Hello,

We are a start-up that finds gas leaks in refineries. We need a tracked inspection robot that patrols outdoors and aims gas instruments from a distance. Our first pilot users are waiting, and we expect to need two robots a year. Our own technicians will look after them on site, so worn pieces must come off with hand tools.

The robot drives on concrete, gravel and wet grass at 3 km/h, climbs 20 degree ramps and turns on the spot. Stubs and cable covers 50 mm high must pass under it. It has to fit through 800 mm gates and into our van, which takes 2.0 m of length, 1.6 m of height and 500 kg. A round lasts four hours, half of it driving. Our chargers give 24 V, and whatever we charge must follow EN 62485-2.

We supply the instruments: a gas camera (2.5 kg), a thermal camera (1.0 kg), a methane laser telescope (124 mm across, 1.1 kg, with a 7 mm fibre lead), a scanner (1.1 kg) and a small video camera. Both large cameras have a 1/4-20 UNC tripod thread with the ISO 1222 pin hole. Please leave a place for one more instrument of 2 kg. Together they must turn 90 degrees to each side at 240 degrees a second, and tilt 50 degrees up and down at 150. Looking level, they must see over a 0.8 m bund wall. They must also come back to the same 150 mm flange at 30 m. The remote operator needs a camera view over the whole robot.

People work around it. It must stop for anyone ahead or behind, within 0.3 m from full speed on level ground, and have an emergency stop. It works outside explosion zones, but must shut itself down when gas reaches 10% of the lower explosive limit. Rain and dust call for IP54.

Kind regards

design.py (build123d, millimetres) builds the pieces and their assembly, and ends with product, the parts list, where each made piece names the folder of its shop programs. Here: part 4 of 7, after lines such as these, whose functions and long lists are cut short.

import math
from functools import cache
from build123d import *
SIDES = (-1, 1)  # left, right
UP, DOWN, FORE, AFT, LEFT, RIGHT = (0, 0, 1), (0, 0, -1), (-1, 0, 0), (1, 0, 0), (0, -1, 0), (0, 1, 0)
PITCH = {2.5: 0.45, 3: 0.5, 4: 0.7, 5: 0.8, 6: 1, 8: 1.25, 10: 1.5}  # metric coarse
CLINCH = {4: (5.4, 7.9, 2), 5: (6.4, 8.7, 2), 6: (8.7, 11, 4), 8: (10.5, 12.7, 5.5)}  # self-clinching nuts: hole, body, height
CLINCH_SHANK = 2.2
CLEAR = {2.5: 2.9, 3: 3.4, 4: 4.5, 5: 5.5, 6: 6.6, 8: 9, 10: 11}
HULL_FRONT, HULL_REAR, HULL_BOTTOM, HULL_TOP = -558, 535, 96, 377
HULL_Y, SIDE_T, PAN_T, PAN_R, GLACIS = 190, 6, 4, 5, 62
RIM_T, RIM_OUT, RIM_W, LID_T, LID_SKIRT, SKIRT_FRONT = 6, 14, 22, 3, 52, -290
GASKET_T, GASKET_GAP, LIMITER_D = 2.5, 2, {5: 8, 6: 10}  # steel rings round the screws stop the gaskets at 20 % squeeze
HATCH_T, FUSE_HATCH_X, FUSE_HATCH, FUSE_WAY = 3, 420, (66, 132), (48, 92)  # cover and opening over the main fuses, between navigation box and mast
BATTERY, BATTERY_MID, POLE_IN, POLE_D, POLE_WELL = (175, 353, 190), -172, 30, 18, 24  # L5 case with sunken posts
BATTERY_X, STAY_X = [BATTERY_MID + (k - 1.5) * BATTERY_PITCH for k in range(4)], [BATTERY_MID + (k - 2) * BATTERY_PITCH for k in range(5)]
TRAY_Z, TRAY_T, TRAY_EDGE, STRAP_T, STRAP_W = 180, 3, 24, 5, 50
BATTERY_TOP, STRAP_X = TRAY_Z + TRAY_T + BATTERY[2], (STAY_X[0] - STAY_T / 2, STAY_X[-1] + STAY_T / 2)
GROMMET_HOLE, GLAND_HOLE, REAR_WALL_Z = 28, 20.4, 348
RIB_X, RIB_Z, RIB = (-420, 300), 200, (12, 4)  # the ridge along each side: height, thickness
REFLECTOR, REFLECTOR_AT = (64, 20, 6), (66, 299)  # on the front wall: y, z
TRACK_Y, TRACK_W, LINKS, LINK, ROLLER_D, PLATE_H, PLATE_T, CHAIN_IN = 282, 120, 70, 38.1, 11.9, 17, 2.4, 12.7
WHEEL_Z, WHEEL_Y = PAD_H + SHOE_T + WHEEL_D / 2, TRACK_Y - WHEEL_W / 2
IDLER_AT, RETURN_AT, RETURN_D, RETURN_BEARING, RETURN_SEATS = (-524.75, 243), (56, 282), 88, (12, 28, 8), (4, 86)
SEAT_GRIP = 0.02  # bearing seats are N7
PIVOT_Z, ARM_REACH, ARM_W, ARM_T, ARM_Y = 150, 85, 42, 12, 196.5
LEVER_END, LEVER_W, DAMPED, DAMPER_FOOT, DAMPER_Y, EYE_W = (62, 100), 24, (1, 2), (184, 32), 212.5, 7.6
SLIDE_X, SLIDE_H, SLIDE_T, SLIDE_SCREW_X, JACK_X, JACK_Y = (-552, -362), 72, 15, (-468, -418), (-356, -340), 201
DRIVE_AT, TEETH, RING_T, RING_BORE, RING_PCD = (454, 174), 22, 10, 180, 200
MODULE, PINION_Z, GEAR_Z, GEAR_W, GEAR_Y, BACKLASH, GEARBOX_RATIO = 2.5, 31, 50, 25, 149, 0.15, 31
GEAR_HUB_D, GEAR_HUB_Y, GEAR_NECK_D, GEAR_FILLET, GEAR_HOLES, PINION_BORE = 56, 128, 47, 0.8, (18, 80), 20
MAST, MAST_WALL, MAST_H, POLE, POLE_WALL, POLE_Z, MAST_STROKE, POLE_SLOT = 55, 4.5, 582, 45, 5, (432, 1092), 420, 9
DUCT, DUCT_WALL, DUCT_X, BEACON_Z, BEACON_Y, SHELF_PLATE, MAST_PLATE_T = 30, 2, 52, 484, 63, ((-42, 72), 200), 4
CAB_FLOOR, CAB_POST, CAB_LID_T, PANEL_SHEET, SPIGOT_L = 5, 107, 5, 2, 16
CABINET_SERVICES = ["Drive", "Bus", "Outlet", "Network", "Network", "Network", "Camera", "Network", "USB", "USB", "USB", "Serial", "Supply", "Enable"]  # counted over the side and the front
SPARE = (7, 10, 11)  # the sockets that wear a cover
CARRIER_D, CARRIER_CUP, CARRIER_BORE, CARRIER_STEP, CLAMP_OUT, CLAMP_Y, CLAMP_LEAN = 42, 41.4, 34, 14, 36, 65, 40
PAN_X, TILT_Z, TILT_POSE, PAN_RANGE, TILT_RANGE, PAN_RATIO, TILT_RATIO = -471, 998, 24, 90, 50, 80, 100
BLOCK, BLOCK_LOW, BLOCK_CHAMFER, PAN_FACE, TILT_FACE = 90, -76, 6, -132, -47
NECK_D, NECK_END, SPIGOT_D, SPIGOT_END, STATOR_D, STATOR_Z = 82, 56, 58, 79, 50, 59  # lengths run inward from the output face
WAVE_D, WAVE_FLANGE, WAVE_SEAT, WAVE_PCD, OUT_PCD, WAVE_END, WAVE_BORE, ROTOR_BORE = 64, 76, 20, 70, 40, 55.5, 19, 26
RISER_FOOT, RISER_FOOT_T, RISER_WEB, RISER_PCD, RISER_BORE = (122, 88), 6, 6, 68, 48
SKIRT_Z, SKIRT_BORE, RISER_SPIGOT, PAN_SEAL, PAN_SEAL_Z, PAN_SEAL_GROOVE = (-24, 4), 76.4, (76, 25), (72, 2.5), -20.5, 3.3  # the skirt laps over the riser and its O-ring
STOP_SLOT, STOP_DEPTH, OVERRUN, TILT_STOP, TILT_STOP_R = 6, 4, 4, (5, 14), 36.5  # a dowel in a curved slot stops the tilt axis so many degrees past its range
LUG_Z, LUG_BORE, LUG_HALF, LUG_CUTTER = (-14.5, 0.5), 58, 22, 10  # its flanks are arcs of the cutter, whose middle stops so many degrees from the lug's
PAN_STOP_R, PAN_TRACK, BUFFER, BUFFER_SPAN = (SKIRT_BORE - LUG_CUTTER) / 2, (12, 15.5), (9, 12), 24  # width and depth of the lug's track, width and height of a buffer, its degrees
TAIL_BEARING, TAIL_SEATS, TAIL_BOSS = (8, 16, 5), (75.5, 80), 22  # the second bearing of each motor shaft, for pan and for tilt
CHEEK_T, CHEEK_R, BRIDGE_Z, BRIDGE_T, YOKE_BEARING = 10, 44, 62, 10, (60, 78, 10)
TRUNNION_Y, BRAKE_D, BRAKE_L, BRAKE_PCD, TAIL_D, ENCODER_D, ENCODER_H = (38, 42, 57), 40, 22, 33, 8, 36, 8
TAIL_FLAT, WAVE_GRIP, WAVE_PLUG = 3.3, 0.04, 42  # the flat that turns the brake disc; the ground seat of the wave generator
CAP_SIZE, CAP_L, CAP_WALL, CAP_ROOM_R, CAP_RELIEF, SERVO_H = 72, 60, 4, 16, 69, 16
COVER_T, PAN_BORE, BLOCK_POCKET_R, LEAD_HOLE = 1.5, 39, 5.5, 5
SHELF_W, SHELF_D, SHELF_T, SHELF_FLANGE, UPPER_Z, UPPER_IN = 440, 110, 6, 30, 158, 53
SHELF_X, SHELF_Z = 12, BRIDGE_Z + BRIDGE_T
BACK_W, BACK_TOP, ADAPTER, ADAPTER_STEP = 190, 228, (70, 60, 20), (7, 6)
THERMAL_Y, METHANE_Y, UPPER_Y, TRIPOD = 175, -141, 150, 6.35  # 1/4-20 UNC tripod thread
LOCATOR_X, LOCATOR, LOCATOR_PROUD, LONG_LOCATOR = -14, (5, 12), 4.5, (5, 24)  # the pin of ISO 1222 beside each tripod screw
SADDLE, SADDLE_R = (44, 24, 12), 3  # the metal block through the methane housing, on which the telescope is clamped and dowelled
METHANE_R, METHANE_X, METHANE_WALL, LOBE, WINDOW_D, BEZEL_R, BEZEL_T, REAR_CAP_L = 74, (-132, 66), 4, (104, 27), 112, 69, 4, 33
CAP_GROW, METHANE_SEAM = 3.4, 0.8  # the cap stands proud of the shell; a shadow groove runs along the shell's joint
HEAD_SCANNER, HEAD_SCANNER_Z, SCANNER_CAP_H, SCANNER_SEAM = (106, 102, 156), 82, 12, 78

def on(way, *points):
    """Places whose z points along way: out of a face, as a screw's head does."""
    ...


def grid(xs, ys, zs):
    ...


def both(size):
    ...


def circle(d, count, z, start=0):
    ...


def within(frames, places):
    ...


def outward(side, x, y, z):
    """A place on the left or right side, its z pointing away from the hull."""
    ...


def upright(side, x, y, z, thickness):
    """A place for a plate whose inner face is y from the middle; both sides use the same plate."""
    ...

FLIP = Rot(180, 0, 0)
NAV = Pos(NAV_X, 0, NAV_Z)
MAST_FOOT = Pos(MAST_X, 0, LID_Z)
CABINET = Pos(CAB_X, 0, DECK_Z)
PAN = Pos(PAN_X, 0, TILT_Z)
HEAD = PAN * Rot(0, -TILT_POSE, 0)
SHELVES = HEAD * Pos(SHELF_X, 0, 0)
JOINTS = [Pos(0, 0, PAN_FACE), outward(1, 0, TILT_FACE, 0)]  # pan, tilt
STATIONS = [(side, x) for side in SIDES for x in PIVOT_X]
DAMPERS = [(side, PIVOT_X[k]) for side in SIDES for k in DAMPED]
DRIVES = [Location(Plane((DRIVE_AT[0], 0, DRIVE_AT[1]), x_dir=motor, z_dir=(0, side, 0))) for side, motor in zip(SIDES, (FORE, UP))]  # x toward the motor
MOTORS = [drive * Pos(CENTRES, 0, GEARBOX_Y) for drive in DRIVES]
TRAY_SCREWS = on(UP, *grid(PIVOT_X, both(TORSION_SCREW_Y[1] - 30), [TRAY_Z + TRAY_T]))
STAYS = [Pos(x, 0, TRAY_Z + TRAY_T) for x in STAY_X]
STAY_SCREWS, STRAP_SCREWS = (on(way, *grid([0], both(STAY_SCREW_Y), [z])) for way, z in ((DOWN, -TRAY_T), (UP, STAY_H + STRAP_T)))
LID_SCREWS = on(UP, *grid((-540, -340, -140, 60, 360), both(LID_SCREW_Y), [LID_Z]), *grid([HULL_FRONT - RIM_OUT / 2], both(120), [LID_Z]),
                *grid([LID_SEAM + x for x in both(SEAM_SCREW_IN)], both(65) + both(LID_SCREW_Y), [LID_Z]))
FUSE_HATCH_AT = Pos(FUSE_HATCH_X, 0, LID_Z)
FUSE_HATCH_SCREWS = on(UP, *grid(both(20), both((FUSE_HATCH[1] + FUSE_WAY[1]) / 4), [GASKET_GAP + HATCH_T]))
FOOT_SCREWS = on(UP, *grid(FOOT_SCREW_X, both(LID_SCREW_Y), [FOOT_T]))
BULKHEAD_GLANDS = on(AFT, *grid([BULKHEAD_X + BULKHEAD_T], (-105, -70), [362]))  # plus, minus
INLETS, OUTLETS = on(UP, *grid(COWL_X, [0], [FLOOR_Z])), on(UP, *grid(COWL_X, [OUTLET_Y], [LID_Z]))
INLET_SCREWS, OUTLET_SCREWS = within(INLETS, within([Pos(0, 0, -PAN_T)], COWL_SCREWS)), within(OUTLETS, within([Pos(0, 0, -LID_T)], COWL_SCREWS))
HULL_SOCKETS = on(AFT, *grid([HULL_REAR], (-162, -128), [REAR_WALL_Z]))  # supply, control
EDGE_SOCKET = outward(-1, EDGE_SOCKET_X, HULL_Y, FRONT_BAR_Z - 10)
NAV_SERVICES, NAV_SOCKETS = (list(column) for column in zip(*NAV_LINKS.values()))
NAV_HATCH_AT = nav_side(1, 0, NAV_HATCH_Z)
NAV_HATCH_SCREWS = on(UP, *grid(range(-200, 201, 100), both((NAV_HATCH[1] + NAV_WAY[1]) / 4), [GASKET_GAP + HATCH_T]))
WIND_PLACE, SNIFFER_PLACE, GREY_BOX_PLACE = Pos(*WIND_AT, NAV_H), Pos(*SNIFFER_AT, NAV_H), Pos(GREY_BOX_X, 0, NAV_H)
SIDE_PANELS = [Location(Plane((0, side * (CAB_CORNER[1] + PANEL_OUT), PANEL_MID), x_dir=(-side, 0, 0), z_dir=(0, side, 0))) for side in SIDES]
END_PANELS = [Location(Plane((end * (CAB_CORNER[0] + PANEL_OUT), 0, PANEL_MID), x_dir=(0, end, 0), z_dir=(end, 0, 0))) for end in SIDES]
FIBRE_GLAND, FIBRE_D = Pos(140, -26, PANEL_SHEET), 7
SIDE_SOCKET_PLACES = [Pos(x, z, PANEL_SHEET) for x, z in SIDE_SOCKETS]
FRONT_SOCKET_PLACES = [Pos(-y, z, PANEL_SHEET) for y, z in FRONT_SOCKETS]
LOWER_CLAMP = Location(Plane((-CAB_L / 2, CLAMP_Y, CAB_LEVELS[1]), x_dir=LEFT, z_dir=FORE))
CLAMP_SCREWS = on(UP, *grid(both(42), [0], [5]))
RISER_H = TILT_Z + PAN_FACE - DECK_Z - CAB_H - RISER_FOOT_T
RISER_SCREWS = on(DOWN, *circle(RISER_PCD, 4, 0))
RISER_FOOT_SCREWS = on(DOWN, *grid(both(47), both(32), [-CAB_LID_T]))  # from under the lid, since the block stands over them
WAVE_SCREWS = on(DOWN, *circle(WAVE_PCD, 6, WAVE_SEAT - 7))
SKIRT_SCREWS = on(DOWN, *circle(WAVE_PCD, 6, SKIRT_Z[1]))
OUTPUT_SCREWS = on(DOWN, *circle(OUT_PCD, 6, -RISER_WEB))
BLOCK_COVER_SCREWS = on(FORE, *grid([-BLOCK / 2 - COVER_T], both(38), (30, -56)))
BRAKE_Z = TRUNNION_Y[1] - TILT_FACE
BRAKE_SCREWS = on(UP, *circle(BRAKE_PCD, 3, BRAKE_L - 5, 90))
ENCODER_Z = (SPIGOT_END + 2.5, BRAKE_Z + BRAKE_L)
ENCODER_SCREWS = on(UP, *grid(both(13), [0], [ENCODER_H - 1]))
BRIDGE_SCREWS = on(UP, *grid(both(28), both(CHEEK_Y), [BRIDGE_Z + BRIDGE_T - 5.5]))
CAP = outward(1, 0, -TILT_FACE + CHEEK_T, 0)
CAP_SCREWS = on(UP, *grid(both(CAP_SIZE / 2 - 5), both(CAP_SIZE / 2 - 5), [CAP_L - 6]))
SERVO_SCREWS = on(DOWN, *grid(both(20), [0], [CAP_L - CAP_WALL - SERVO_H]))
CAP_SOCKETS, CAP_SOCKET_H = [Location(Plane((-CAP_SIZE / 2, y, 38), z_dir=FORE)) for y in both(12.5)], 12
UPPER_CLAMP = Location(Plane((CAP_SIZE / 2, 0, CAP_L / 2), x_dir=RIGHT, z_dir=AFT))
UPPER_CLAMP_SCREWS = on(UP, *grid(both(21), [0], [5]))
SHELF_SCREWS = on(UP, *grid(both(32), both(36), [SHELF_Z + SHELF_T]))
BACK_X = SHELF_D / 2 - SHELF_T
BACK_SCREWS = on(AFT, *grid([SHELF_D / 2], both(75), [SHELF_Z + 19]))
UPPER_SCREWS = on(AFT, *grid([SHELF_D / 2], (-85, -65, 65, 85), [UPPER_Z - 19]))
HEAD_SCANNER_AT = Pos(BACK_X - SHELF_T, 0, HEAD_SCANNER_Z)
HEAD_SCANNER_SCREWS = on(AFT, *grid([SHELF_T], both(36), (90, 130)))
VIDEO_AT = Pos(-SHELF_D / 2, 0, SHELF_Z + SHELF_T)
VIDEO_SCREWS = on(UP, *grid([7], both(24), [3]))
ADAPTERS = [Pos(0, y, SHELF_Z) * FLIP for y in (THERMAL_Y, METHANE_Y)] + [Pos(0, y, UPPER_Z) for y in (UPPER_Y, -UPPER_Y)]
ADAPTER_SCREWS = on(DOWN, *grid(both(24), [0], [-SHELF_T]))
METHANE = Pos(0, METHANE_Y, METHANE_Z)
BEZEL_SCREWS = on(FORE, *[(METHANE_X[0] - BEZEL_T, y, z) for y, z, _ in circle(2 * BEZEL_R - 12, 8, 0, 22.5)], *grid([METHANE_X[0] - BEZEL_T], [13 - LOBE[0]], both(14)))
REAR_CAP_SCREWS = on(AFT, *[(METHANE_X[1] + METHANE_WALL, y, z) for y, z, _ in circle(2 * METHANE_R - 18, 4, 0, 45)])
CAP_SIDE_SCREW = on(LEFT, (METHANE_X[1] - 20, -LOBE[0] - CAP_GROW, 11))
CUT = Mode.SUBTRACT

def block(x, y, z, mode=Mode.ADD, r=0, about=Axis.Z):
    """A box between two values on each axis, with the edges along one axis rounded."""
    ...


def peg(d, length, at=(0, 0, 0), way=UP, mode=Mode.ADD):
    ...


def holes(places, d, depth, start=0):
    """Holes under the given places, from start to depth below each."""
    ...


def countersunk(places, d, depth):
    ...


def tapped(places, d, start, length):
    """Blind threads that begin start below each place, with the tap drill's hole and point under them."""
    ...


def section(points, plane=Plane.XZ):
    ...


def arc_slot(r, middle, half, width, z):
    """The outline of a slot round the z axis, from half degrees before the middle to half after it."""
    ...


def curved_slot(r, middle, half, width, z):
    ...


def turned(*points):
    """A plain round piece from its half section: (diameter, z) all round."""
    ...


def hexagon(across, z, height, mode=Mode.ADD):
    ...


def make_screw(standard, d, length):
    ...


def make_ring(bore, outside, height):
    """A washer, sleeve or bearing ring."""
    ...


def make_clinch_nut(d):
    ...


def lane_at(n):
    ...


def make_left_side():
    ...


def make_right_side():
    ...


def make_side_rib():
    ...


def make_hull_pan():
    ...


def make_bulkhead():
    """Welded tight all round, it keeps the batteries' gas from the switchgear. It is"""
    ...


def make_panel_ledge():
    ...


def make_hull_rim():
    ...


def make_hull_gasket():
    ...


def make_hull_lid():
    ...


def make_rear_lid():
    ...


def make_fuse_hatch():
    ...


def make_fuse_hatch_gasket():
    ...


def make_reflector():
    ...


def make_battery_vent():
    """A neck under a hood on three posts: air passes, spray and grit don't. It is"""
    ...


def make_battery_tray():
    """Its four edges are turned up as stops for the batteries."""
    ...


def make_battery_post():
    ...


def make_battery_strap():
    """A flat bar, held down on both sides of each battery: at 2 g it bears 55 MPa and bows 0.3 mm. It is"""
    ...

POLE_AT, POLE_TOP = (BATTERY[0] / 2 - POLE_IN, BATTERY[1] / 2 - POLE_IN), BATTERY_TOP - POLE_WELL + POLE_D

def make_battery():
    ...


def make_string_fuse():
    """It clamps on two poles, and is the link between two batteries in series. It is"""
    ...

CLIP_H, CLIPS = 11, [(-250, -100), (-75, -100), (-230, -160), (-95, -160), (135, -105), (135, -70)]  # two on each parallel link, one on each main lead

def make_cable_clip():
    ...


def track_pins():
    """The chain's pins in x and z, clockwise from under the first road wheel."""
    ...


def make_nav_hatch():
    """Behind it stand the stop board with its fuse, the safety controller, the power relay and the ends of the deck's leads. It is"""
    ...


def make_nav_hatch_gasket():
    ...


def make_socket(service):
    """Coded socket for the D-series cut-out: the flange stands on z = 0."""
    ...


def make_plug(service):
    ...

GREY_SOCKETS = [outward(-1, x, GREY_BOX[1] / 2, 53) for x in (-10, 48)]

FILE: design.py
def carrier_clamp(screws, foot, lean):
    """A ring that grips the cups of the cable carrier, on a foot."""
    axis = Plane((0, 0, CLAMP_OUT), z_dir=(math.cos(math.radians(lean)), -math.sin(math.radians(lean)), 0))
    with BuildPart() as clamp:
        block(*foot, (0, 5), r=4)
        peg(22, CLAMP_OUT - 18)
        peg(CARRIER_D + 14, 26, axis.origin - axis.z_dir * 13, axis.z_dir)
        with Locations(Location(Plane(axis.origin, x_dir=axis.z_dir, z_dir=UP))):  # the lug with the ring's three screws
            block(both(7), both(21), (0, CARRIER_D / 2 + 10), r=3)
            for y in (-13, 0, 13):
                peg(8, 1.5, (0, y, CARRIER_D / 2 + 10))
                peg(4, 2, (0, y, CARRIER_D / 2 + 11.5), DOWN, CUT)
        peg(CARRIER_CUP, 40, axis.origin - axis.z_dir * 20, axis.z_dir, CUT)
        holes(screws, CLEAR[5], 5)
    return clamp.part


def make_lower_clamp():
    return carrier_clamp(CLAMP_SCREWS, (both(50), both(13)), CLAMP_LEAN)


def make_upper_clamp():
    return carrier_clamp(UPPER_CLAMP_SCREWS, (both(28), both(13)), 0)


LOWER_RING, UPPER_RING = CABINET * LOWER_CLAMP * Pos(0, 0, CLAMP_OUT) * Rot(0, 0, -CLAMP_LEAN), HEAD * CAP * UPPER_CLAMP * Pos(0, 0, CLAMP_OUT)


def through(ring, *along):
    return [(ring * Pos(x, 0, 0)).position for x in along]


CARRIER_PATH = [Vector(-590, -112, 642), Vector(-592, -50, 660), *through(LOWER_RING, 70, 20, -20), Vector(-584, 148, 816), Vector(-536, 222, 840), Vector(-466, 222, 858), Vector(-412, 146, 888),
                *through(UPPER_RING, 55, 18, 4, -18)]


def make_cable_chain():
    """A three-dimensional energy chain: a string of cups that hook into each other."""
    path = Edge.make_spline(CARRIER_PATH)
    count = int(path.length / CARRIER_STEP)
    skin = [(CARRIER_D - 6, -5), (CARRIER_CUP, -3.5), (CARRIER_CUP, 3.5), (CARRIER_D - 6, 5)]
    cup = turned(*skin, (CARRIER_BORE, 4), (CARRIER_D - 3.6, 2.4), (CARRIER_D - 3.6, -2.4), (CARRIER_BORE, -4)).solid()
    return Part(Compound([cup.moved(Location(Plane(path @ (k / count), z_dir=path % (k / count)))) for k in range(count + 1)]).wrapped)


# ---------------------------------------------------------------- pan-tilt unit

def make_riser_foot():
    with BuildPart() as foot:
        block(both(RISER_FOOT[0] / 2), both(RISER_FOOT[1] / 2), (0, RISER_FOOT_T), r=4)
        holes(RISER_FOOT_SCREWS, CLINCH[6][0], CAB_LID_T + RISER_FOOT_T)
        countersunk(RISER_SCREWS, 5, RISER_FOOT_T)
    return foot.part


TILT_STOP_AT, LUG_AT = Pos(0, -TILT_STOP_R, 0), 90  # in the drive cheek, under the axis; in the skirt, between two screws
BUFFER_NEAR = PAN_RANGE + LUG_HALF  # degrees from the middle of the track to that of a buffer's round nose
# Curved slots: radius, middle, half the angle, width
TILT_SLOT = (TILT_STOP_R, 90, TILT_RANGE + OVERRUN - 1, STOP_SLOT)
PAN_SLOT, SKIRT_SLOT = (PAN_STOP_R, LUG_AT, BUFFER_NEAR + BUFFER_SPAN, PAN_TRACK[0]), (PAN_STOP_R, LUG_AT + 180, 180 - LUG_HALF, LUG_CUTTER)
BUFFERS = [Pos(0, 0, -PAN_TRACK[1]), Pos(0, 0, BUFFER[1] - PAN_TRACK[1]) * Rot(0, 180, 0)]


def riser_section():
    """The riser's half section, as (radius, z)."""
    spigot, step, groove = RISER_SPIGOT[0], RISER_H - RISER_SPIGOT[1], [RISER_H + PAN_SEAL_Z + z for z in both(PAN_SEAL_GROOVE / 2)]
    outline = [(RISER_BORE, 0), (NECK_D - 1, 0), (NECK_D, 0.5), (NECK_D, step - 0.5), (NECK_D - 1, step), (spigot, step), (spigot, groove[0]), (PAN_SEAL[0], groove[0]), (PAN_SEAL[0], groove[1]), (spigot, groove[1]),
               (spigot, RISER_H), (20, RISER_H), (20, RISER_H - RISER_WEB), (RISER_BORE, RISER_H - RISER_WEB)]
    return [(d / 2, z) for d, z in outline]


def make_riser():
    with BuildPart() as riser:
        revolve(section(riser_section()), Axis.Z)
        curved_slot(*PAN_SLOT, (RISER_H - PAN_TRACK[1], RISER_H))
        holes(within([Pos(0, 0, RISER_H)], OUTPUT_SCREWS), CLEAR[4], RISER_WEB)
        tapped(RISER_SCREWS, 5, 0, 13)
    return riser.part


def make_pan_buffer():
    """Nitrile rubber of 90 Shore A."""
    strip_of_rubber, track = arc_slot(PAN_STOP_R, LUG_AT + BUFFER_NEAR + BUFFER_SPAN, BUFFER_SPAN, BUFFER[0], 0), arc_slot(*PAN_SLOT, 0)
    with BuildPart() as buffer:
        extrude(strip_of_rubber, BUFFER[1], dir=UP)
        extrude(track, BUFFER[1], dir=UP, mode=Mode.INTERSECT)
    return buffer.part


def skirt_section():
    """The skirt's half section with the ring that the lug is left of, as (radius, z)."""
    low, top = SKIRT_Z[0], WAVE_SEAT - 7
    outline = [(SKIRT_BORE + 2, low), (NECK_D - 1, low), (NECK_D, low + 0.5), (NECK_D, top + 0.8), (WAVE_FLANGE + 0.6, top + 0.8), (WAVE_FLANGE + 0.6, top), (WAVE_D + 0.1, top), (WAVE_D + 0.1, LUG_Z[1]),
               (LUG_BORE, LUG_Z[1]), (LUG_BORE, LUG_Z[0]), (SKIRT_BORE, LUG_Z[0]), (SKIRT_BORE, low + 1.7)]
    return [(d / 2, z) for d, z in outline]


def make_pan_skirt():
    """It turns with the neck, sheds the rain over the riser, and has the stop's lug."""
    with BuildPart() as skirt:
        revolve(section(skirt_section()), Axis.Z)
        curved_slot(*SKIRT_SLOT, (LUG_Z[0], SKIRT_Z[1]))
        holes(SKIRT_SCREWS, CLEAR[3], WAVE_SEAT - 7 - SKIRT_Z[1])
    return skirt.part


def make_joint_housing():
    """The neck of the pan axis, and the same inside the block for tilt: it seats the reducer and the stator."""
    d, spigot, skirt = NECK_D - 0.04, SPIGOT_D - 0.04, WAVE_SEAT - 6
    outline = [(WAVE_FLANGE + 0.6, skirt), (d - 1, skirt), (d, skirt + 0.5), (d, NECK_END - 1), (d - 2, NECK_END), (spigot, NECK_END), (spigot, SPIGOT_END - 0.8), (spigot - 1.6, SPIGOT_END), (STATOR_D + 1, SPIGOT_END),
               (STATOR_D + 0.04, SPIGOT_END - 0.5), (STATOR_D + 0.04, STATOR_Z), (STATOR_D - 2.4, STATOR_Z), (STATOR_D - 2.4, 50), (WAVE_D + 0.02, 50), (WAVE_D + 0.02, WAVE_SEAT + 0.5), (WAVE_D + 1, WAVE_SEAT),
               (WAVE_FLANGE + 0.6, WAVE_SEAT)]
    with BuildPart() as housing:
        revolve(section([(dia / 2, z) for dia, z in outline]), Axis.Z)
        holes(WAVE_SCREWS, CLEAR[3], NECK_END)
    return housing.part


def make_wave_housing():
    with BuildPart() as case:
        revolve(section([(27.2, 1), (WAVE_D / 2, 1), (WAVE_D / 2, WAVE_SEAT - 7), (WAVE_FLANGE / 2, WAVE_SEAT - 7), (WAVE_FLANGE / 2, WAVE_SEAT), (WAVE_D / 2, WAVE_SEAT), (WAVE_D / 2, 47.7), (WAVE_D / 2 - 0.8, 48.5),
                         (12.2, 48.5), (12.2, 18), (27.2, 18)]), Axis.Z)
        holes(WAVE_SCREWS, CLEAR[3], 7)
    return case.part


def make_wave_output():
    with BuildPart() as disc:
        peg(54, 17.7)
        peg(24.4, 17.7, mode=CUT)
        holes(OUTPUT_SCREWS, 4, RISER_WEB + 8)
    return disc.part


def make_wave_input():
    return turned((WAVE_BORE, 0.5), (24, 0.5), (24, 48.8), (32, 48.8), (32, WAVE_END), (WAVE_BORE, WAVE_END))


def make_stator():
    with BuildPart() as stack:
        peg(STATOR_D, 14)
        peg(35, 14, mode=CUT)
        with PolarLocations(17.5, 18):
            block(both(1.2), both(0.6), (0, 14), CUT)
    return stack.part


def make_windings():
    with BuildPart() as coils:
        for z in (-3.4, 14):
            peg(46.8, 3.4, (0, 0, z))
            peg(37.6, 3.4, (0, 0, z), mode=CUT)
    return coils.part


def make_magnet_rotor():
    return make_ring(ROTOR_BORE, 33.8, 18)

def rotor_shaft(joint):
    """The half section of the pan or the tilt motor's shaft, as (radius, z)."""
    plug, seat, journal, tail, end, bearing = WAVE_BORE + WAVE_GRIP, ROTOR_BORE - 0.04, TAIL_D + 0.006, TAIL_D - 0.02, ENCODER_Z[joint] + 5.5, TAIL_SEATS[joint]
    outline = [(0, WAVE_PLUG), (plug - 1, WAVE_PLUG), (plug, WAVE_PLUG + 1), (plug, WAVE_END), (30, WAVE_END), (30, STATOR_Z - 2), (seat, STATOR_Z - 2), (seat, STATOR_Z + 15.5), (seat - 1, STATOR_Z + 16),
               (TAIL_D + 2, STATOR_Z + 16), (TAIL_D + 2, bearing), (journal, bearing), (journal, bearing + TAIL_BEARING[2]), (tail, bearing + TAIL_BEARING[2] + 0.5), (tail, end - 0.5), (tail - 1, end), (0, end)]
    return [(d / 2, z) for d, z in outline]


def tail_boss(z):
    """The points of the boss round a motor shaft's second bearing, as (diameter, z): from the shoulder, through the seat and round the boss's end at z."""
    seat, deep = TAIL_BEARING[1] + 0.03, z + TAIL_BEARING[2] + 0.3
    return [(14, deep), (seat, deep), (seat, z + 0.4), (seat + 0.8, z), (TAIL_BOSS, z)]


def make_pan_rotor_shaft():
    with BuildPart() as shaft:
        revolve(section(rotor_shaft(0)), Axis.Z)
    return shaft.part


def make_tilt_rotor_shaft():
    with BuildPart() as shaft:
        revolve(section(rotor_shaft(1)), Axis.Z)
        block((TAIL_FLAT, TAIL_D), both(TAIL_D), (BRAKE_Z - 2, ENCODER_Z[1] + ENCODER_H), CUT)
    return shaft.part


def make_encoder_plate():
    """It holds the pan motor's second bearing, and the encoder. It is"""
    d, lip = STATOR_D - 0.02, SPIGOT_END - ENCODER_Z[0]
    outline = [(14, 0), *tail_boss(TAIL_SEATS[0] - ENCODER_Z[0]), (TAIL_BOSS, lip - 2), (d - 1, lip - 2), (d, lip - 1.5), (d, lip), (SPIGOT_D - 1, lip), (SPIGOT_D - 1, 0)]
    with BuildPart() as plate:
        revolve(section([(dia / 2, z) for dia, z in outline]), Axis.Z)
        holes(ENCODER_SCREWS, 2.5, ENCODER_H + 4)
        holes(on(UP, (-15, 15, 0)), LEAD_HOLE, 2 - lip)
    return plate.part


def make_encoder():
    with BuildPart() as case:
        peg(ENCODER_D, ENCODER_H)
        peg(13, 6, mode=CUT)
        holes(ENCODER_SCREWS, CLEAR[2.5], ENCODER_H)
        holes(ENCODER_SCREWS, 5.2, 0, -1)
    return case.part


def make_encoder_magnet():
    return make_ring(TAIL_D + 0.02, 12.4, 5)


def make_brake():
    with BuildPart() as body:
        peg(BRAKE_D, BRAKE_L)
        peg(26.4, 5.2, mode=CUT)
        peg(TAIL_D + 1, BRAKE_L, mode=CUT)
        holes(BRAKE_SCREWS, CLEAR[3], BRAKE_L)
        holes(BRAKE_SCREWS, 6, 0, -5)
        holes(within([Pos(0, 0, BRAKE_L)], ENCODER_SCREWS), 2.5, ENCODER_H + 4)
    return body.part


def make_brake_disc():
    with BuildPart() as disc:
        peg(26, 4.8)
        peg(TAIL_D + 0.02, 4.8, mode=CUT)
        block((TAIL_FLAT + 0.03, TAIL_D), both(TAIL_D / 2), (0, 4.8))
    return disc.part


BLOCK_POCKET = ((-BLOCK / 2, -12), (20, 38), (-48, 20))  # the motors' leads meet here


def make_pan_block():
    h = BLOCK / 2
    with BuildPart() as body:
        block(both(h), both(h), (BLOCK_LOW, h))
        chamfer(body.edges().filter_by(Axis.Y).group_by(Axis.Z)[-1], BLOCK_CHAMFER)
        peg(NECK_D, NECK_END, (0, TILT_FACE, 0), RIGHT, CUT)
        peg(SPIGOT_D, BLOCK, (0, -h, 0), RIGHT, CUT)
        peg(SPIGOT_D, PAN_BORE, (0, 0, BLOCK_LOW), UP, CUT)
        block(*BLOCK_POCKET, CUT, r=BLOCK_POCKET_R, about=Axis.X)
        tapped(within(JOINTS, WAVE_SCREWS), 3, NECK_END - WAVE_SEAT + 7, 9)
        tapped(BLOCK_COVER_SCREWS, 3, COVER_T, 6)
    return body.part


def make_block_cover():
    with BuildPart() as cover:
        block((-BLOCK / 2 - COVER_T, -BLOCK / 2), both(BLOCK / 2 - 1), (BLOCK_LOW + 1, BLOCK / 2 - BLOCK_CHAMFER - 1), r=2, about=Axis.X)
        holes(BLOCK_COVER_SCREWS, CLEAR[3], COVER_T)
    return cover.part


def make_dust_ring():
    """It closes the tilt joint, and has the slot for its stop pin."""
    outline = [(WAVE_D + 0.4, 1), (NECK_D + 3, 1), (NECK_D + 3, 2), (NECK_D - 0.06, 2), (NECK_D - 0.06, 7), (NECK_D - 1, 8), (WAVE_D + 0.4, 8)]
    with BuildPart() as ring:
        revolve(section([(d / 2, z) for d, z in outline]), Axis.Z)
        curved_slot(*TILT_SLOT, (1, 1 + STOP_DEPTH))
    return ring.part


def make_trunnion():
    """Pressed into the block: it carries the yoke's bearing outside, and the tilt motor's second bearing and the brake inside."""
    (a, floor, b), h, spigot, journal = TRUNNION_Y, BLOCK / 2, SPIGOT_D + 0.1, YOKE_BEARING[0] + 0.02
    outline = [*tail_boss(TAIL_SEATS[1] + TILT_FACE), (TAIL_BOSS, a), (spigot - 1.5, a), (spigot, a + 1), (spigot, h), (65, h), (65, -TILT_FACE), (journal, -TILT_FACE), (journal, b - 0.6),
               (journal - 1.2, b), (52, b), (52, floor), (14, floor)]
    with BuildPart() as trunnion:
        revolve(section([(d / 2, z) for d, z in outline]), Axis.Z)
        holes(within([Pos(0, 0, floor)], BRAKE_SCREWS), 3, BRAKE_L)
        holes(on(UP, *circle(46, 3, floor, 150)), LEAD_HOLE, floor - a)
    return trunnion.part


def cheek_blank(r):
    """Square at the bridge, and rounded to r below the axis."""
    block(both(CHEEK_R), (0, BRIDGE_Z), (0, CHEEK_T))
    if r == CHEEK_R:
        peg(2 * r, CHEEK_T)
    else:
        block(both(CHEEK_R), both(CHEEK_R), (0, CHEEK_T), r=r)


CHEEKS = [outward(-1, 0, -TILT_FACE, 0), outward(-1, 0, TILT_FACE - CHEEK_T, 0)]


def make_drive_cheek():
    screws = within([CHEEKS[0].inverse() * JOINTS[1]], OUTPUT_SCREWS)
    with BuildPart() as cheek:
        cheek_blank(CHEEK_R)
        holes(screws, CLEAR[4], RISER_WEB)
        holes(screws, 8, 0, RISER_WEB - CHEEK_T)
        holes([TILT_STOP_AT * Pos(0, 0, CHEEK_T)], TILT_STOP[0], CHEEK_T)
        tapped(within([CHEEKS[0].inverse()], [s for s in BRIDGE_SCREWS if s.position.Y < 0]), 5, BRIDGE_T - 5.5, 13)
    return cheek.part


def make_bearing_cheek():
    with BuildPart() as cheek:
        cheek_blank(20)
        peg(YOKE_BEARING[1] - SEAT_GRIP, CHEEK_T, mode=CUT)
        holes(within([CHEEKS[1].inverse() * CAP], CAP_SCREWS), 3, CAP_L + CHEEK_T)
        tapped(within([CHEEKS[1].inverse()], [s for s in BRIDGE_SCREWS if s.position.Y > 0]), 5, BRIDGE_T - 5.5, 13)
    return cheek.part


def make_yoke_bridge():
    with BuildPart() as bridge:
        block(both(CHEEK_R), both(CHEEK_T - TILT_FACE + 1), (BRIDGE_Z, SHELF_Z), r=1)
        holes(BRIDGE_SCREWS, CLEAR[5], BRIDGE_T)
        holes(BRIDGE_SCREWS, 9.5, 0, -5.5)
        holes(SHELF_SCREWS, 6, SHELF_T + BRIDGE_T)
    return bridge.part


CAP_ROOM = CAP_SIZE / 2 - CAP_WALL


def make_connection_cap():
    with BuildPart() as cap:
        block(both(CAP_SIZE / 2), both(CAP_SIZE / 2), (0, CAP_L), r=3)
        block(both(CAP_ROOM), both(CAP_ROOM), (0, CAP_L - CAP_WALL), CUT, r=CAP_ROOM_R)
        peg(CAP_RELIEF, 1, mode=CUT)
        holes(CAP_SCREWS, CLEAR[3], CAP_L)
        holes(CAP_SCREWS, 6, 0, -6)
        holes(SERVO_SCREWS, 3, 30)
        holes(CAP_SOCKETS, 16, CAP_WALL + 2)
        holes(within([UPPER_CLAMP], UPPER_CLAMP_SCREWS), 5, 5 + CAP_WALL + 3)
    return cap.part


def make_servo_drive():
    with BuildPart() as drive:
        block(both(25), both(22), (CAP_L - CAP_WALL - SERVO_H, CAP_L - CAP_WALL), r=6)
        holes(SERVO_SCREWS, CLEAR[3], SERVO_H)
    return drive.part


# ---------------------------------------------------------------- head

def shelf_outline(flange):
    """An angle whose leg stands at the rear, upward or downward."""
    h, t, f = SHELF_D / 2, flange * SHELF_T, flange * SHELF_FLANGE
    return [(-h, 0), (h, 0), (h, f), (h - SHELF_T, f), (h - SHELF_T, t), (-h, t)]


def make_lower_shelf():
    with BuildPart() as shelf:
        extrude(section(shelf_outline(1), Plane.XZ).moved(Pos(0, 0, SHELF_Z)), SHELF_W / 2, both=True)
        holes(within([Pos(-SHELF_X, 0, 0)], SHELF_SCREWS), CLEAR[6], SHELF_T)
        holes(within(ADAPTERS[:2], ADAPTER_SCREWS) + BACK_SCREWS, CLEAR[5], SHELF_T)
        holes(ADAPTERS[:2], CLEAR[6], SHELF_T)  # for the key of each tripod screw
        holes(within([VIDEO_AT], VIDEO_SCREWS), 3, 3 + SHELF_T)
    return shelf.part


UPPER_MID = (SHELF_W / 2 + UPPER_IN) / 2


def upper_shelf(side):
    with BuildPart() as shelf:
        extrude(section(shelf_outline(-1), Plane.XZ).moved(Pos(0, side * UPPER_MID, UPPER_Z)), SHELF_W / 2 - UPPER_MID, both=True)
        holes(within(ADAPTERS[2:], ADAPTER_SCREWS) + UPPER_SCREWS, CLEAR[5], SHELF_T)
        holes(ADAPTERS[2:], CLEAR[6], SHELF_T)  # for the key of the tripod screw
    return shelf.part


def make_left_shelf():
    return upper_shelf(-1)


def make_right_shelf():
    return upper_shelf(1)


def make_back_plate():
    low, high = SHELF_Z + SHELF_T, UPPER_Z - SHELF_T
    half = [(BACK_W / 2, low), (BACK_W / 2, high), (UPPER_IN - 1, high), (UPPER_IN - 1, BACK_TOP)]
    with BuildPart() as plate:
        extrude(section(half + [(-y, z) for y, z in half[::-1]], Plane.YZ.offset(BACK_X)), SHELF_T, dir=FORE)
        holes(BACK_SCREWS + UPPER_SCREWS, 5, 2 * SHELF_T)
        holes(within([HEAD_SCANNER_AT], HEAD_SCANNER_SCREWS), CLEAR[5], SHELF_T)
    return plate.part


TRIPOD_SEAT, TRIPOD_L = 8.6, (15.9, 31.8)  # the short screws stand 4.5 proud, as ISO 1222 asks


def make_adapter():
    x, y, z = ADAPTER[0] / 2, ADAPTER[1] / 2, ADAPTER[2]
    with BuildPart() as adapter:
        block(both(x), both(y), (0, z), r=5)
        for s in SIDES:
            block(both(x), (s * (y - ADAPTER_STEP[0]), s * y), (z - ADAPTER_STEP[1], z), CUT)
        peg(6.6, z, mode=CUT)
        peg(13, TRIPOD_SEAT, mode=CUT)
        peg(LOCATOR[0], z, (LOCATOR_X, 0, 0), mode=CUT)
        tapped(ADAPTER_SCREWS, 5, SHELF_T, 12)
    return adapter.part


def make_tripod_screw(length):
    with BuildPart() as screw:
        peg(TRIPOD, length, way=DOWN)
        peg(9.5, 6.4)
        hexagon(4.8, 3, 4, CUT)
    return screw.part


def make_thermal_camera():
    """Hangs by its tripod thread at z = 0."""
    with BuildPart() as camera:
        block((-50, 84), both(42), (-104, -4))
        chamfer(camera.edges().filter_by(Axis.X), 7)
        block(both(28), both(22), (-4, 0))
        peg(58, 22, (-50, 0, -56), FORE)
        peg(68, 28, (-72, 0, -56), FORE)
        peg(50, 8, (-100, 0, -56), AFT, CUT)
        holes([Pos(0, 0, 0)], TRIPOD, 8)
        holes([Pos(LOCATOR_X, 0, 0)], LOCATOR[0] + 0.05, LOCATOR_PROUD + 1)
    return camera.part


def make_window(d, thickness):
    return turned((0, 0), (d, 0), (d, thickness), (0, thickness))


def make_lens(d):
    return turned((0, 0), (d, 0), (d, 1), (0.6 * d, 2.6), (0, 3.4))


GAS_LENS = (-105, 0, 52)


def make_gas_camera():
    """A hand-held gas imaging camera, standing on its tripod thread."""
    with BuildPart() as camera:
        for x, w, low, high, r in ((-58, 80, 12, 92, 30), (-36, 96, 0, 100, 24), (60, 100, 0, 102, 18), (140, 92, 2, 100, 18), (172, 70, 16, 88, 22)):
            with BuildSketch(Plane.YZ.offset(x)):
                with Locations((0, (low + high) / 2)):
                    RectangleRounded(w, high - low, r)
        loft(ruled=True)
        for z, length, w in ((84, 78, 64), (116, 68, 54), (130, 46, 36)):  # the hood over the lens, with its video camera and lamps
            with BuildSketch(Plane.XY.offset(z)):
                with Locations((-26, 0)):
                    RectangleRounded(length, w, 14)
        loft(ruled=True)
        with BuildSketch(Plane.XZ):  # carrying handle
            with BuildLine():
                FilletPolyline((-14, 112), (34, 136), (108, 138), (126, 92), radius=16)
                offset(amount=7)
            make_face()
        extrude(amount=14, both=True)
        peg(76, 28, (-56, 0, GAS_LENS[2]), FORE)
        peg(68, 24, GAS_LENS, AFT)
        peg(52, 10, GAS_LENS, AFT, CUT)
        peg(30, 50, (130, 0, 98), (0.97, 0, 0.24))  # viewfinder
        peg(40, 26, (176, 0, 109.5), (0.97, 0, 0.24))
        block((18, 128), (-59, -44), (12, 88), r=6, about=Axis.Y)  # folded screen
        peg(12, 12, (-22, -38, 52), LEFT)  # laser button
        block((-24, 104), (44, 100), (8, 58), r=20, about=Axis.X)  # hand grip
        holes(on(FORE, *grid([-66], (-12, 4, 16), [103])), 9, 8)
        holes([FLIP], TRIPOD, 8)
        holes([Pos(LOCATOR_X, 0, 0) * FLIP], LOCATOR[0] + 0.05, LOCATOR_PROUD + 1)
    return camera.part


HEAD_SCANNER_AXIS, HEAD_SCANNER_CONE = -55, 58
HEAD_SCANNER_PLUGS = [Pos(x, y, HEAD_SCANNER[2]) for x, y in ((-62, 22), (-48, -26))]


def scanner_body(inset, z):
    block((HEAD_SCANNER_AXIS, -inset), both(HEAD_SCANNER[1] / 2 - inset), z)
    peg(HEAD_SCANNER[1] - 2 * inset, z[1] - z[0], (HEAD_SCANNER_AXIS, 0, z[0]))


def make_head_scanner():
    """A 270 degree laser scanner, upside down; its back lies on x = 0."""
    with BuildPart() as case:
        scanner_body(0, (HEAD_SCANNER_CONE, SCANNER_SEAM))
        scanner_body(1, (SCANNER_SEAM, SCANNER_SEAM + 1))
        scanner_body(0, (SCANNER_SEAM + 1, HEAD_SCANNER[2] - SCANNER_CAP_H))
        block((-110, -100), both(18), (90, 124), CUT, r=5, about=Axis.X)  # display
        holes(on(FORE, *grid([-100], (-11, 0, 11), [98]), *grid([-100], both(11), [114])), 4, 1)  # its lamps
        block((-100, -99), both(4), (108, 120), CUT)  # and its digit
        block((-108, -100), both(6), (HEAD_SCANNER_CONE, SCANNER_SEAM), r=2, about=Axis.X)  # catch of the hood
        holes(HEAD_SCANNER_SCREWS, 5, SHELF_T + 10)
    return case.part


def make_head_scanner_cap():
    with BuildPart() as cap:
        scanner_body(3, (HEAD_SCANNER[2] - SCANNER_CAP_H, HEAD_SCANNER[2]))
        holes(HEAD_SCANNER_PLUGS, 12, 8)
    return cap.part


def make_head_scanner_hood():
    with BuildPart() as hood:
        revolve(section([(0, 0), (32, 0), (35, 4), (47, HEAD_SCANNER_CONE), (0, HEAD_SCANNER_CONE)]).moved(Pos(HEAD_SCANNER_AXIS, 0, 0)), Axis((HEAD_SCANNER_AXIS, 0, 0), UP))
        block((-30, 0), both(30), (0, HEAD_SCANNER_CONE), r=4)
    return hood.part


def make_video_camera():
    with BuildPart() as camera:
        block((-32, 0), both(15), (-4, 26), r=3, about=Axis.X)
        block((-4, 13), both(29), (0, 3), r=2)
        peg(22, 16, (-32, 0, 11), FORE)
        peg(15, 3, (-48, 0, 11), AFT, CUT)
        holes(VIDEO_SCREWS, CLEAR[3], 3)
    return camera.part


def methane_outline(x, inset):
    """The telescope's circle and, outboard of it, the lobe of the aiming laser."""
    with BuildSketch(Plane.YZ.offset(x), mode=Mode.PRIVATE) as outline:
        Circle(METHANE_R - inset)
        with Locations((inset / 2 - LOBE[0] / 2, 0)):
            RectangleRounded(LOBE[0] - inset, 2 * (LOBE[1] - inset), 12 - inset)
        fillet(outline.vertices().filter_by(lambda v: abs(v.Y) > 5 and -METHANE_R < v.X < -30), 24 + inset)
    return outline.sketch


OPTICS_D, OPTICS_X, AIM_Y = 124, (-116, 52), 16 - LOBE[0]


def methane_half(up):
    (a, b), wall, top = METHANE_X, METHANE_WALL, METHANE_R + 2
    outside, groove, room = methane_outline(a, 0), methane_outline(a, METHANE_SEAM), methane_outline(a + 10, wall)
    with BuildPart() as shell:
        extrude(outside, b - a, dir=AFT)
        block((a + 10, b - REAR_CAP_L), both(2 * LOBE[0]), both(METHANE_SEAM), CUT)
        extrude(groove, b - a, dir=AFT)
        extrude(room, b - a - 20, dir=AFT, mode=CUT)
        block(both(34), both(24), (up * (OPTICS_D / 2 + 2), up * top), r=6)
        peg(WINDOW_D, b - a, (a, 0, 0), AFT, CUT)
        peg(WINDOW_D + 4.4, 3.8, (a, 0, 0), AFT, CUT)
        peg(18, 10, (a, AIM_Y, 0), AFT, CUT)
        holes(BEZEL_SCREWS + REAR_CAP_SCREWS, 2.3, 14)
        holes(CAP_SIDE_SCREW, 2.3, 10)
        block(both(SADDLE[0] / 2 + 0.2), both(SADDLE[1] / 2 + 0.2), (0, top), CUT, r=SADDLE_R)
        block((a, b), both(2 * LOBE[0]), (0, -up * 100), CUT)
    return shell.part


def make_methane_top():
    return methane_half(1)


def make_methane_bottom():
    return methane_half(-1)


SADDLE_AT = Pos(0, 0, OPTICS_D / 2 + 2)


def make_methane_saddle():
    with BuildPart() as saddle:
        block(both(SADDLE[0] / 2), both(SADDLE[1] / 2), (0, SADDLE[2]), r=SADDLE_R)
        peg(CLEAR[6], SADDLE[2], mode=CUT)
        peg(LOCATOR[0], SADDLE[2], (LOCATOR_X, 0, 0), mode=CUT)
    return saddle.part


def make_methane_bezel():
    outline = methane_outline(METHANE_X[0], METHANE_R - BEZEL_R)
    with BuildPart() as bezel:
        extrude(outline, BEZEL_T, dir=FORE)
        holes(on(FORE, (METHANE_X[0] - BEZEL_T, 0, 0)), WINDOW_D - 2, BEZEL_T)
        holes(on(FORE, (METHANE_X[0] - BEZEL_T, AIM_Y, 0)), 14, BEZEL_T)
        holes(BEZEL_SCREWS, 3.2, BEZEL_T)
    return bezel.part


CAP_GLAND = on(AFT, (METHANE_X[1] + METHANE_WALL, 0, 0))[0]


def make_methane_cap():
    end = METHANE_X[1] + METHANE_WALL
    outside, room = methane_outline(end, -CAP_GROW), methane_outline(METHANE_X[1], -0.4)
    with BuildPart() as cap:
        extrude(outside, REAR_CAP_L, dir=FORE)
        chamfer(cap.faces().sort_by(Axis.X)[-1].edges(), 2.5)
        extrude(room, REAR_CAP_L, dir=FORE, mode=CUT)
        holes(REAR_CAP_SCREWS + CAP_SIDE_SCREW, 3.2, METHANE_WALL)
        holes([CAP_GLAND], GLAND_HOLE, METHANE_WALL)
    return cap.part


def make_methane_optics():
    """The detector's telescope: a mirror at the back, the laser on three vanes in the middle. Its inside is"""
    (a, b), r = OPTICS_X, OPTICS_D / 2
    with BuildPart() as optics:
        revolve(section([(a, r), (b, r), (b, 0), (b - 20, 0), (b - 28, r - 4), (a, r - 4)], Plane.XY), Axis.X)
        peg(24, 60, (a, 0, 0), AFT)
        for turn in (0, 120, 240):
            with Locations(Rot(turn, 0, 0)):
                block((a + 30, a + 40), (0, r - 2), both(1))
        block(both(28), both(18), (r - 10, r + 2))
        holes([SADDLE_AT], TRIPOD, 10)
        holes([SADDLE_AT * Pos(LOCATOR_X, 0, 0)], LOCATOR[0], 7)
    return optics.part


# ---------------------------------------------------------------- assembly

placed, standard = {}, {}


def copies(name, shape, *places):
    """Copies of a piece. Lists of places multiply: each later list stands within every place of the one before."""
    found = [Location()]
    for place in places:
        found = within(found, place if isinstance(place, list) else [place])
    placed.setdefault(name, []).extend(found)
    return [place * shape for place in found]


def screws(name, kind, d, length, *places):
    """Cap and hexagon screws are of class 10.9, the others of A2-70. All that have no lock nut go in with a thread locker, which also seals those that pass an outer wall."""
    standard[name] = {"bought": f"{kind} {'' if kind == 'TAPPING' else 'M'}{d}x{length}", "finish": "zinc steel" if kind in ("ISO4762", "ISO4017") else "stainless steel"}
    return copies(name, make_screw(kind, d, length), *places)


def clinch_nuts(name, d, grip, *places):
    """Nuts in the back of a sheet, grip below the heads of their screws."""
    standard[name] = {"bought": f"self-clinching nut M{d}", "finish": "zinc steel", "threads": threads(z_at(CLINCH[d][2]), d, 0, CLINCH[d][2] + CLINCH_SHANK)}
    return copies(name, make_clinch_nut(d), *places, z_at(-grip), FLIP)


def at_height(z, places):
    return [Pos(place.position.X, place.position.Y, z) for place in places]


def z_at(*heights):
    return [Pos(0, 0, z) for z in heights]


def drive_turn(drive):
    """How far a drive wheel stands turned, so that the chain's rollers lie in its gaps."""
    pin = max(track_pins(), key=lambda p: p.X)
    seen = (drive.inverse() * Pos(pin.X, 0, pin.Y)).position
    return math.degrees(math.atan2(seen.Y, seen.X)) % (180 / TEETH)


def damper_place(side, x):
    way = Vector(LEVER_END) - Vector(DAMPER_FOOT)
    return Location(Plane((x + DAMPER_FOOT[0], side * DAMPER_Y, PIVOT_Z + DAMPER_FOOT[1]), x_dir=(way.X, 0, way.Y), z_dir=(0, side, 0)))


def tube_ends(bar, length):
    return [bar * FLIP, bar * Pos(0, 0, length)]


def every(*names):
    return [f"{name}-{k + 1}" for name in names for k in range(len(placed[name]))]


def share(k, parts, *names):
    """The k-th of so many equal shares of the copies of each piece."""
    return [copy for name in names for copy in every(name)[k * len(placed[name]) // parts:(k + 1) * len(placed[name]) // parts]]


def place_of(copy):
    name, _, number = copy.rpartition("-")
    return placed[name][int(number) - 1]


def on_side(side, *names):
    """The copies of each piece that stand on the left or the right."""
    return [copy for copy in every(*names) if place_of(copy).position.Y * side > 0]


def own(copy, vector):
    """A direction of a copy's own, in the robot's axes."""
    place = place_of(copy)
    return tuple(round(v, 6) + 0 for v in (place * Pos(vector)).position - place.position)


def point(copy, *at):
    return (place_of(copy) * Pos(*at)).position


def joined(how, hosts, *names):
    """Each copy of the names is joined to the host whose share it is."""
    hosts = every(hosts)
    return [[copy, host, how] for k, host in enumerate(hosts) for copy in share(k, len(hosts), *names)]


def put(names, way=UP, travel=60):
    return [{"put": names, "from": way, "travel": travel}]


def fit(names, travel=40, way=UP):
    """Steps in which each copy comes in along an axis of its own; those that point the same way go in together."""
    ways = {}
    for copy in names:
        ways.setdefault(own(copy, way), []).append(copy)
    return [step for toward, together in ways.items() for step in put(together, toward, travel)]


def aside(name, steps, way=UP, travel=60, path=None):
    """A group that is built aside and then put in."""
    return [{"group": name, "steps": steps}, {"put": ["@" + name], "path": path} if path else put(["@" + name], way, travel)[0]]


def made(material, finish, *names):
    return {name: {"folder": name.lower().replace(" ", "_"), "material": material, "finish": finish} for name in names}


def bought(name, what, finish, grams=None, threads=(), **more):
    return {name: {"bought": what, "finish": finish, **({"grams": grams} if grams else {}), **({"threads": threads} if threads else {}), **more}}


def threads(places, d, start, end, pitch=None, male=False):
    """Threads under the given places, from start to end below each."""
    return [{"male": male, "d": d, "pitch": pitch or PITCH[d], "from": (place * Pos(0, 0, -start)).position, "to": (place * Pos(0, 0, -end)).position} for place in places]


def stud(d, length, pitch=None):
    return threads([Location()], d, 0, length, pitch, True)


def within_frame(frame, *points):
    return [(frame * Pos(*p)).position for p in points]


def lane(place, n, *heights):
    """Points of the n-th way through a round opening; way 0 is in the middle."""
    x, y = lane_at(n)
    return within_frame(place, *grid([x], [y], heights))


def laid(d, frame, *corners):
    """Points of a lead that runs straight from corner to corner, with bends of four diameters."""
    path = FilletPolyline(*corners, radius=4 * d).wire() if len(corners) > 2 else Edge.make_line(*corners)
    count = math.ceil(path.length / (2.5 * d))
    return within_frame(frame, *(path @ (k / count) for k in range(count + 1)))


def connector(kind, service):
    """The name of a service's socket or plug."""
    return kind.capitalize() if service == "Supply" else f"{service} {kind}"


def cable(d, finish, hull=(), pan=(), tilt=(), mast=()):
    runs = {"hull": hull, "pan": pan, "tilt": tilt, "mast": mast}
    return {"d": d, "finish": finish, "through": [[body, [round(v, 1) for v in p]] for body, points in runs.items() for p in points]}


def hinge(name, parent, at, axis, **more):
    return {"name": name, "type": "hinge", "on": parent, "moves": name, "at": at, "axis": axis, **more}


if __name__ == "__main__":
    CAP_SCREW, BUTTON, SUNK, HEX = "ISO4762", "ISO7380", "ISO10642", "ISO4017"
    TRACKS = [Pos(0, side * TRACK_Y, 0) for side in SIDES]
    SHAFTS = [drive * Rot(0, 0, drive_turn(drive)) for drive in DRIVES]
    HUBS = within(SHAFTS, z_at(WHEEL_Y))
    PINIONS = [motor * Rot(0, 0, -drive_turn(drive) * GEAR_Z / PINION_Z) for motor, drive in zip(MOTORS, DRIVES)]
    SHAFT_END = Pos(0, 0, GEAR_HUB_Y) * FLIP
    ARMS = [[upright(side, x, ARM_Y, PIVOT_Z, ARM_T) for side, x in STATIONS if ((side, x) in DAMPERS) == lever] for lever in (False, True)]
    JACK = [(JACK_X[1], side * JACK_Y, IDLER_AT[1]) for side in SIDES]
    HOUSINGS, OUTPUTS = [PAN * joint for joint in JOINTS], [PAN * JOINTS[0], HEAD * JOINTS[1]]
    ENCODERS = [housing * Pos(0, 0, z) for housing, z in zip(HOUSINGS, ENCODER_Z)]
    BRAKE, YOKE = HOUSINGS[1] * Pos(0, 0, BRAKE_Z), outward(1, 0, -TILT_FACE, 0)
    TAILS = [housing * Pos(0, 0, z) for housing, z in zip(HOUSINGS, TAIL_SEATS)]
    CABINET_SOCKETS = within([CABINET * SIDE_PANELS[0]], SIDE_SOCKET_PLACES) + within([CABINET * END_PANELS[0]], FRONT_SOCKET_PLACES)
    BOX_SOCKETS, WALL_SOCKETS = within([NAV], NAV_SOCKETS), [*HULL_SOCKETS, EDGE_SOCKET]
    SOCKETS = CABINET_SOCKETS + BOX_SOCKETS + WALL_SOCKETS
    PLUGGED = [k for k in range(len(SOCKETS)) if k not in SPARE]
    SOCKET_SERVICES = CABINET_SERVICES + NAV_SERVICES + ["Supply", "Control", "Edge"]
    GLANDS, FIBRE_GLANDS = within([NAV * GREY_BOX_PLACE], GREY_SOCKETS) + BULKHEAD_GLANDS, [CABINET * END_PANELS[0] * FIBRE_GLAND, SHELVES * METHANE * CAP_GLAND]
    HATCH_SCREWS = within([FUSE_HATCH_AT], FUSE_HATCH_SCREWS) + within([NAV * NAV_HATCH_AT], NAV_HATCH_SCREWS)
    THERMAL, GAS = SHELVES * Pos(0, THERMAL_Y, SHELF_Z - ADAPTER[2]), SHELVES * Pos(0, UPPER_Y, UPPER_Z + ADAPTER[2])
    TRIPOD_SCREW = Pos(0, 0, TRIPOD_SEAT) * FLIP
    MAST_TOP = MAST_FOOT * Pos(0, 0, POLE_Z[1] + MAST_PLATE_T)

    def sockets(service):
        return copies(connector("socket", service), make_socket(service), [at for at, its in zip(SOCKETS, SOCKET_SERVICES) if its == service])

    def plugs(service):
        return copies(connector("plug", service), make_plug(service), [SOCKETS[k] for k in PLUGGED if SOCKET_SERVICES[k] == service])

    assembly = Compound(children=[
        *copies("Hull pan", make_hull_pan()),  # Hull pan
        *copies("Left side", make_left_side()),  # Left side
        *copies("Right side", make_right_side()),  # Right side
        *copies("Bulkhead", make_bulkhead()),  # Bulkhead
        *copies("Panel ledge", make_panel_ledge()),  # Panel ledge
        *copies("Side rib", make_side_rib(), [upright(side, 0, HULL_Y, RIB_Z, RIB[1]) for side in SIDES]),  # Side rib
        *copies("Hull rim", make_hull_rim()),  # Hull rim
        *copies("Hull gasket", make_hull_gasket()),  # Hull gasket
        *copies("Hull limiter", make_ring(5.3, LIMITER_D[5], GASKET_GAP), at_height(HULL_TOP + RIM_T, LID_SCREWS + within([MAST_FOOT], FOOT_SCREWS))),  # Hull limiter
        *copies("Hull lid", make_hull_lid()),  # Hull lid
        *copies("Rear lid", make_rear_lid()),  # Rear lid
        *screws("Lid screw", BUTTON, 5, 10, LID_SCREWS),  # Lid screw
        *copies("Fuse hatch", make_fuse_hatch(), FUSE_HATCH_AT),  # Fuse hatch
        *copies("Fuse hatch gasket", make_fuse_hatch_gasket(), FUSE_HATCH_AT),  # Fuse hatch gasket
        *copies("Nav hatch", make_nav_hatch(), NAV * NAV_HATCH_AT),  # Nav hatch
        *copies("Nav hatch gasket", make_nav_hatch_gasket(), NAV * NAV_HATCH_AT),  # Nav hatch gasket
        *copies("Hatch limiter", make_ring(5.3, LIMITER_D[5], GASKET_GAP), HATCH_SCREWS, z_at(-HATCH_T - GASKET_GAP)),  # Hatch limiter
        *screws("Hatch screw", BUTTON, 5, 12, HATCH_SCREWS),  # Hatch screw
        *clinch_nuts("Hatch nut", 5, HATCH_T + GASKET_GAP + LID_T, HATCH_SCREWS),  # Hatch nut
        *copies("Reflector", make_reflector(), Location(Plane((HULL_FRONT, *REFLECTOR_AT), x_dir=LEFT, z_dir=FORE))),  # Reflector
        *copies("Battery vent", make_battery_vent(), INLETS + OUTLETS),  # Battery vent
        *screws("Vent screw", BUTTON, 4, 10, INLET_SCREWS + OUTLET_SCREWS),  # Vent screw
        *copies("Battery tray", make_battery_tray()),  # Battery tray
        *screws("Tray screw", SUNK, 4, 10, TRAY_SCREWS),  # Tray screw

        *copies("Battery post", make_battery_post(), STAYS),  # Battery post
        *screws("Battery post screw", CAP_SCREW, 5, 16, STAYS, STAY_SCREWS),  # Battery post screw
        *copies("Battery", make_battery(), [Pos(x, 0, TRAY_Z + TRAY_T) * Rot(0, 0, 180 * k) for k, x in enumerate(BATTERY_X)]),  # Battery
        *copies("String fuse", make_string_fuse(), [Pos(x, POLE_AT[1], BATTERY_TOP - POLE_WELL) for x in STAY_X[1::2]]),  # String fuse
        *copies("Cable clip", make_cable_clip(), [Pos(x, y, BATTERY_TOP) for x, y in CLIPS]),  # Cable clip
        *copies("Battery strap", make_battery_strap()),  # Battery strap
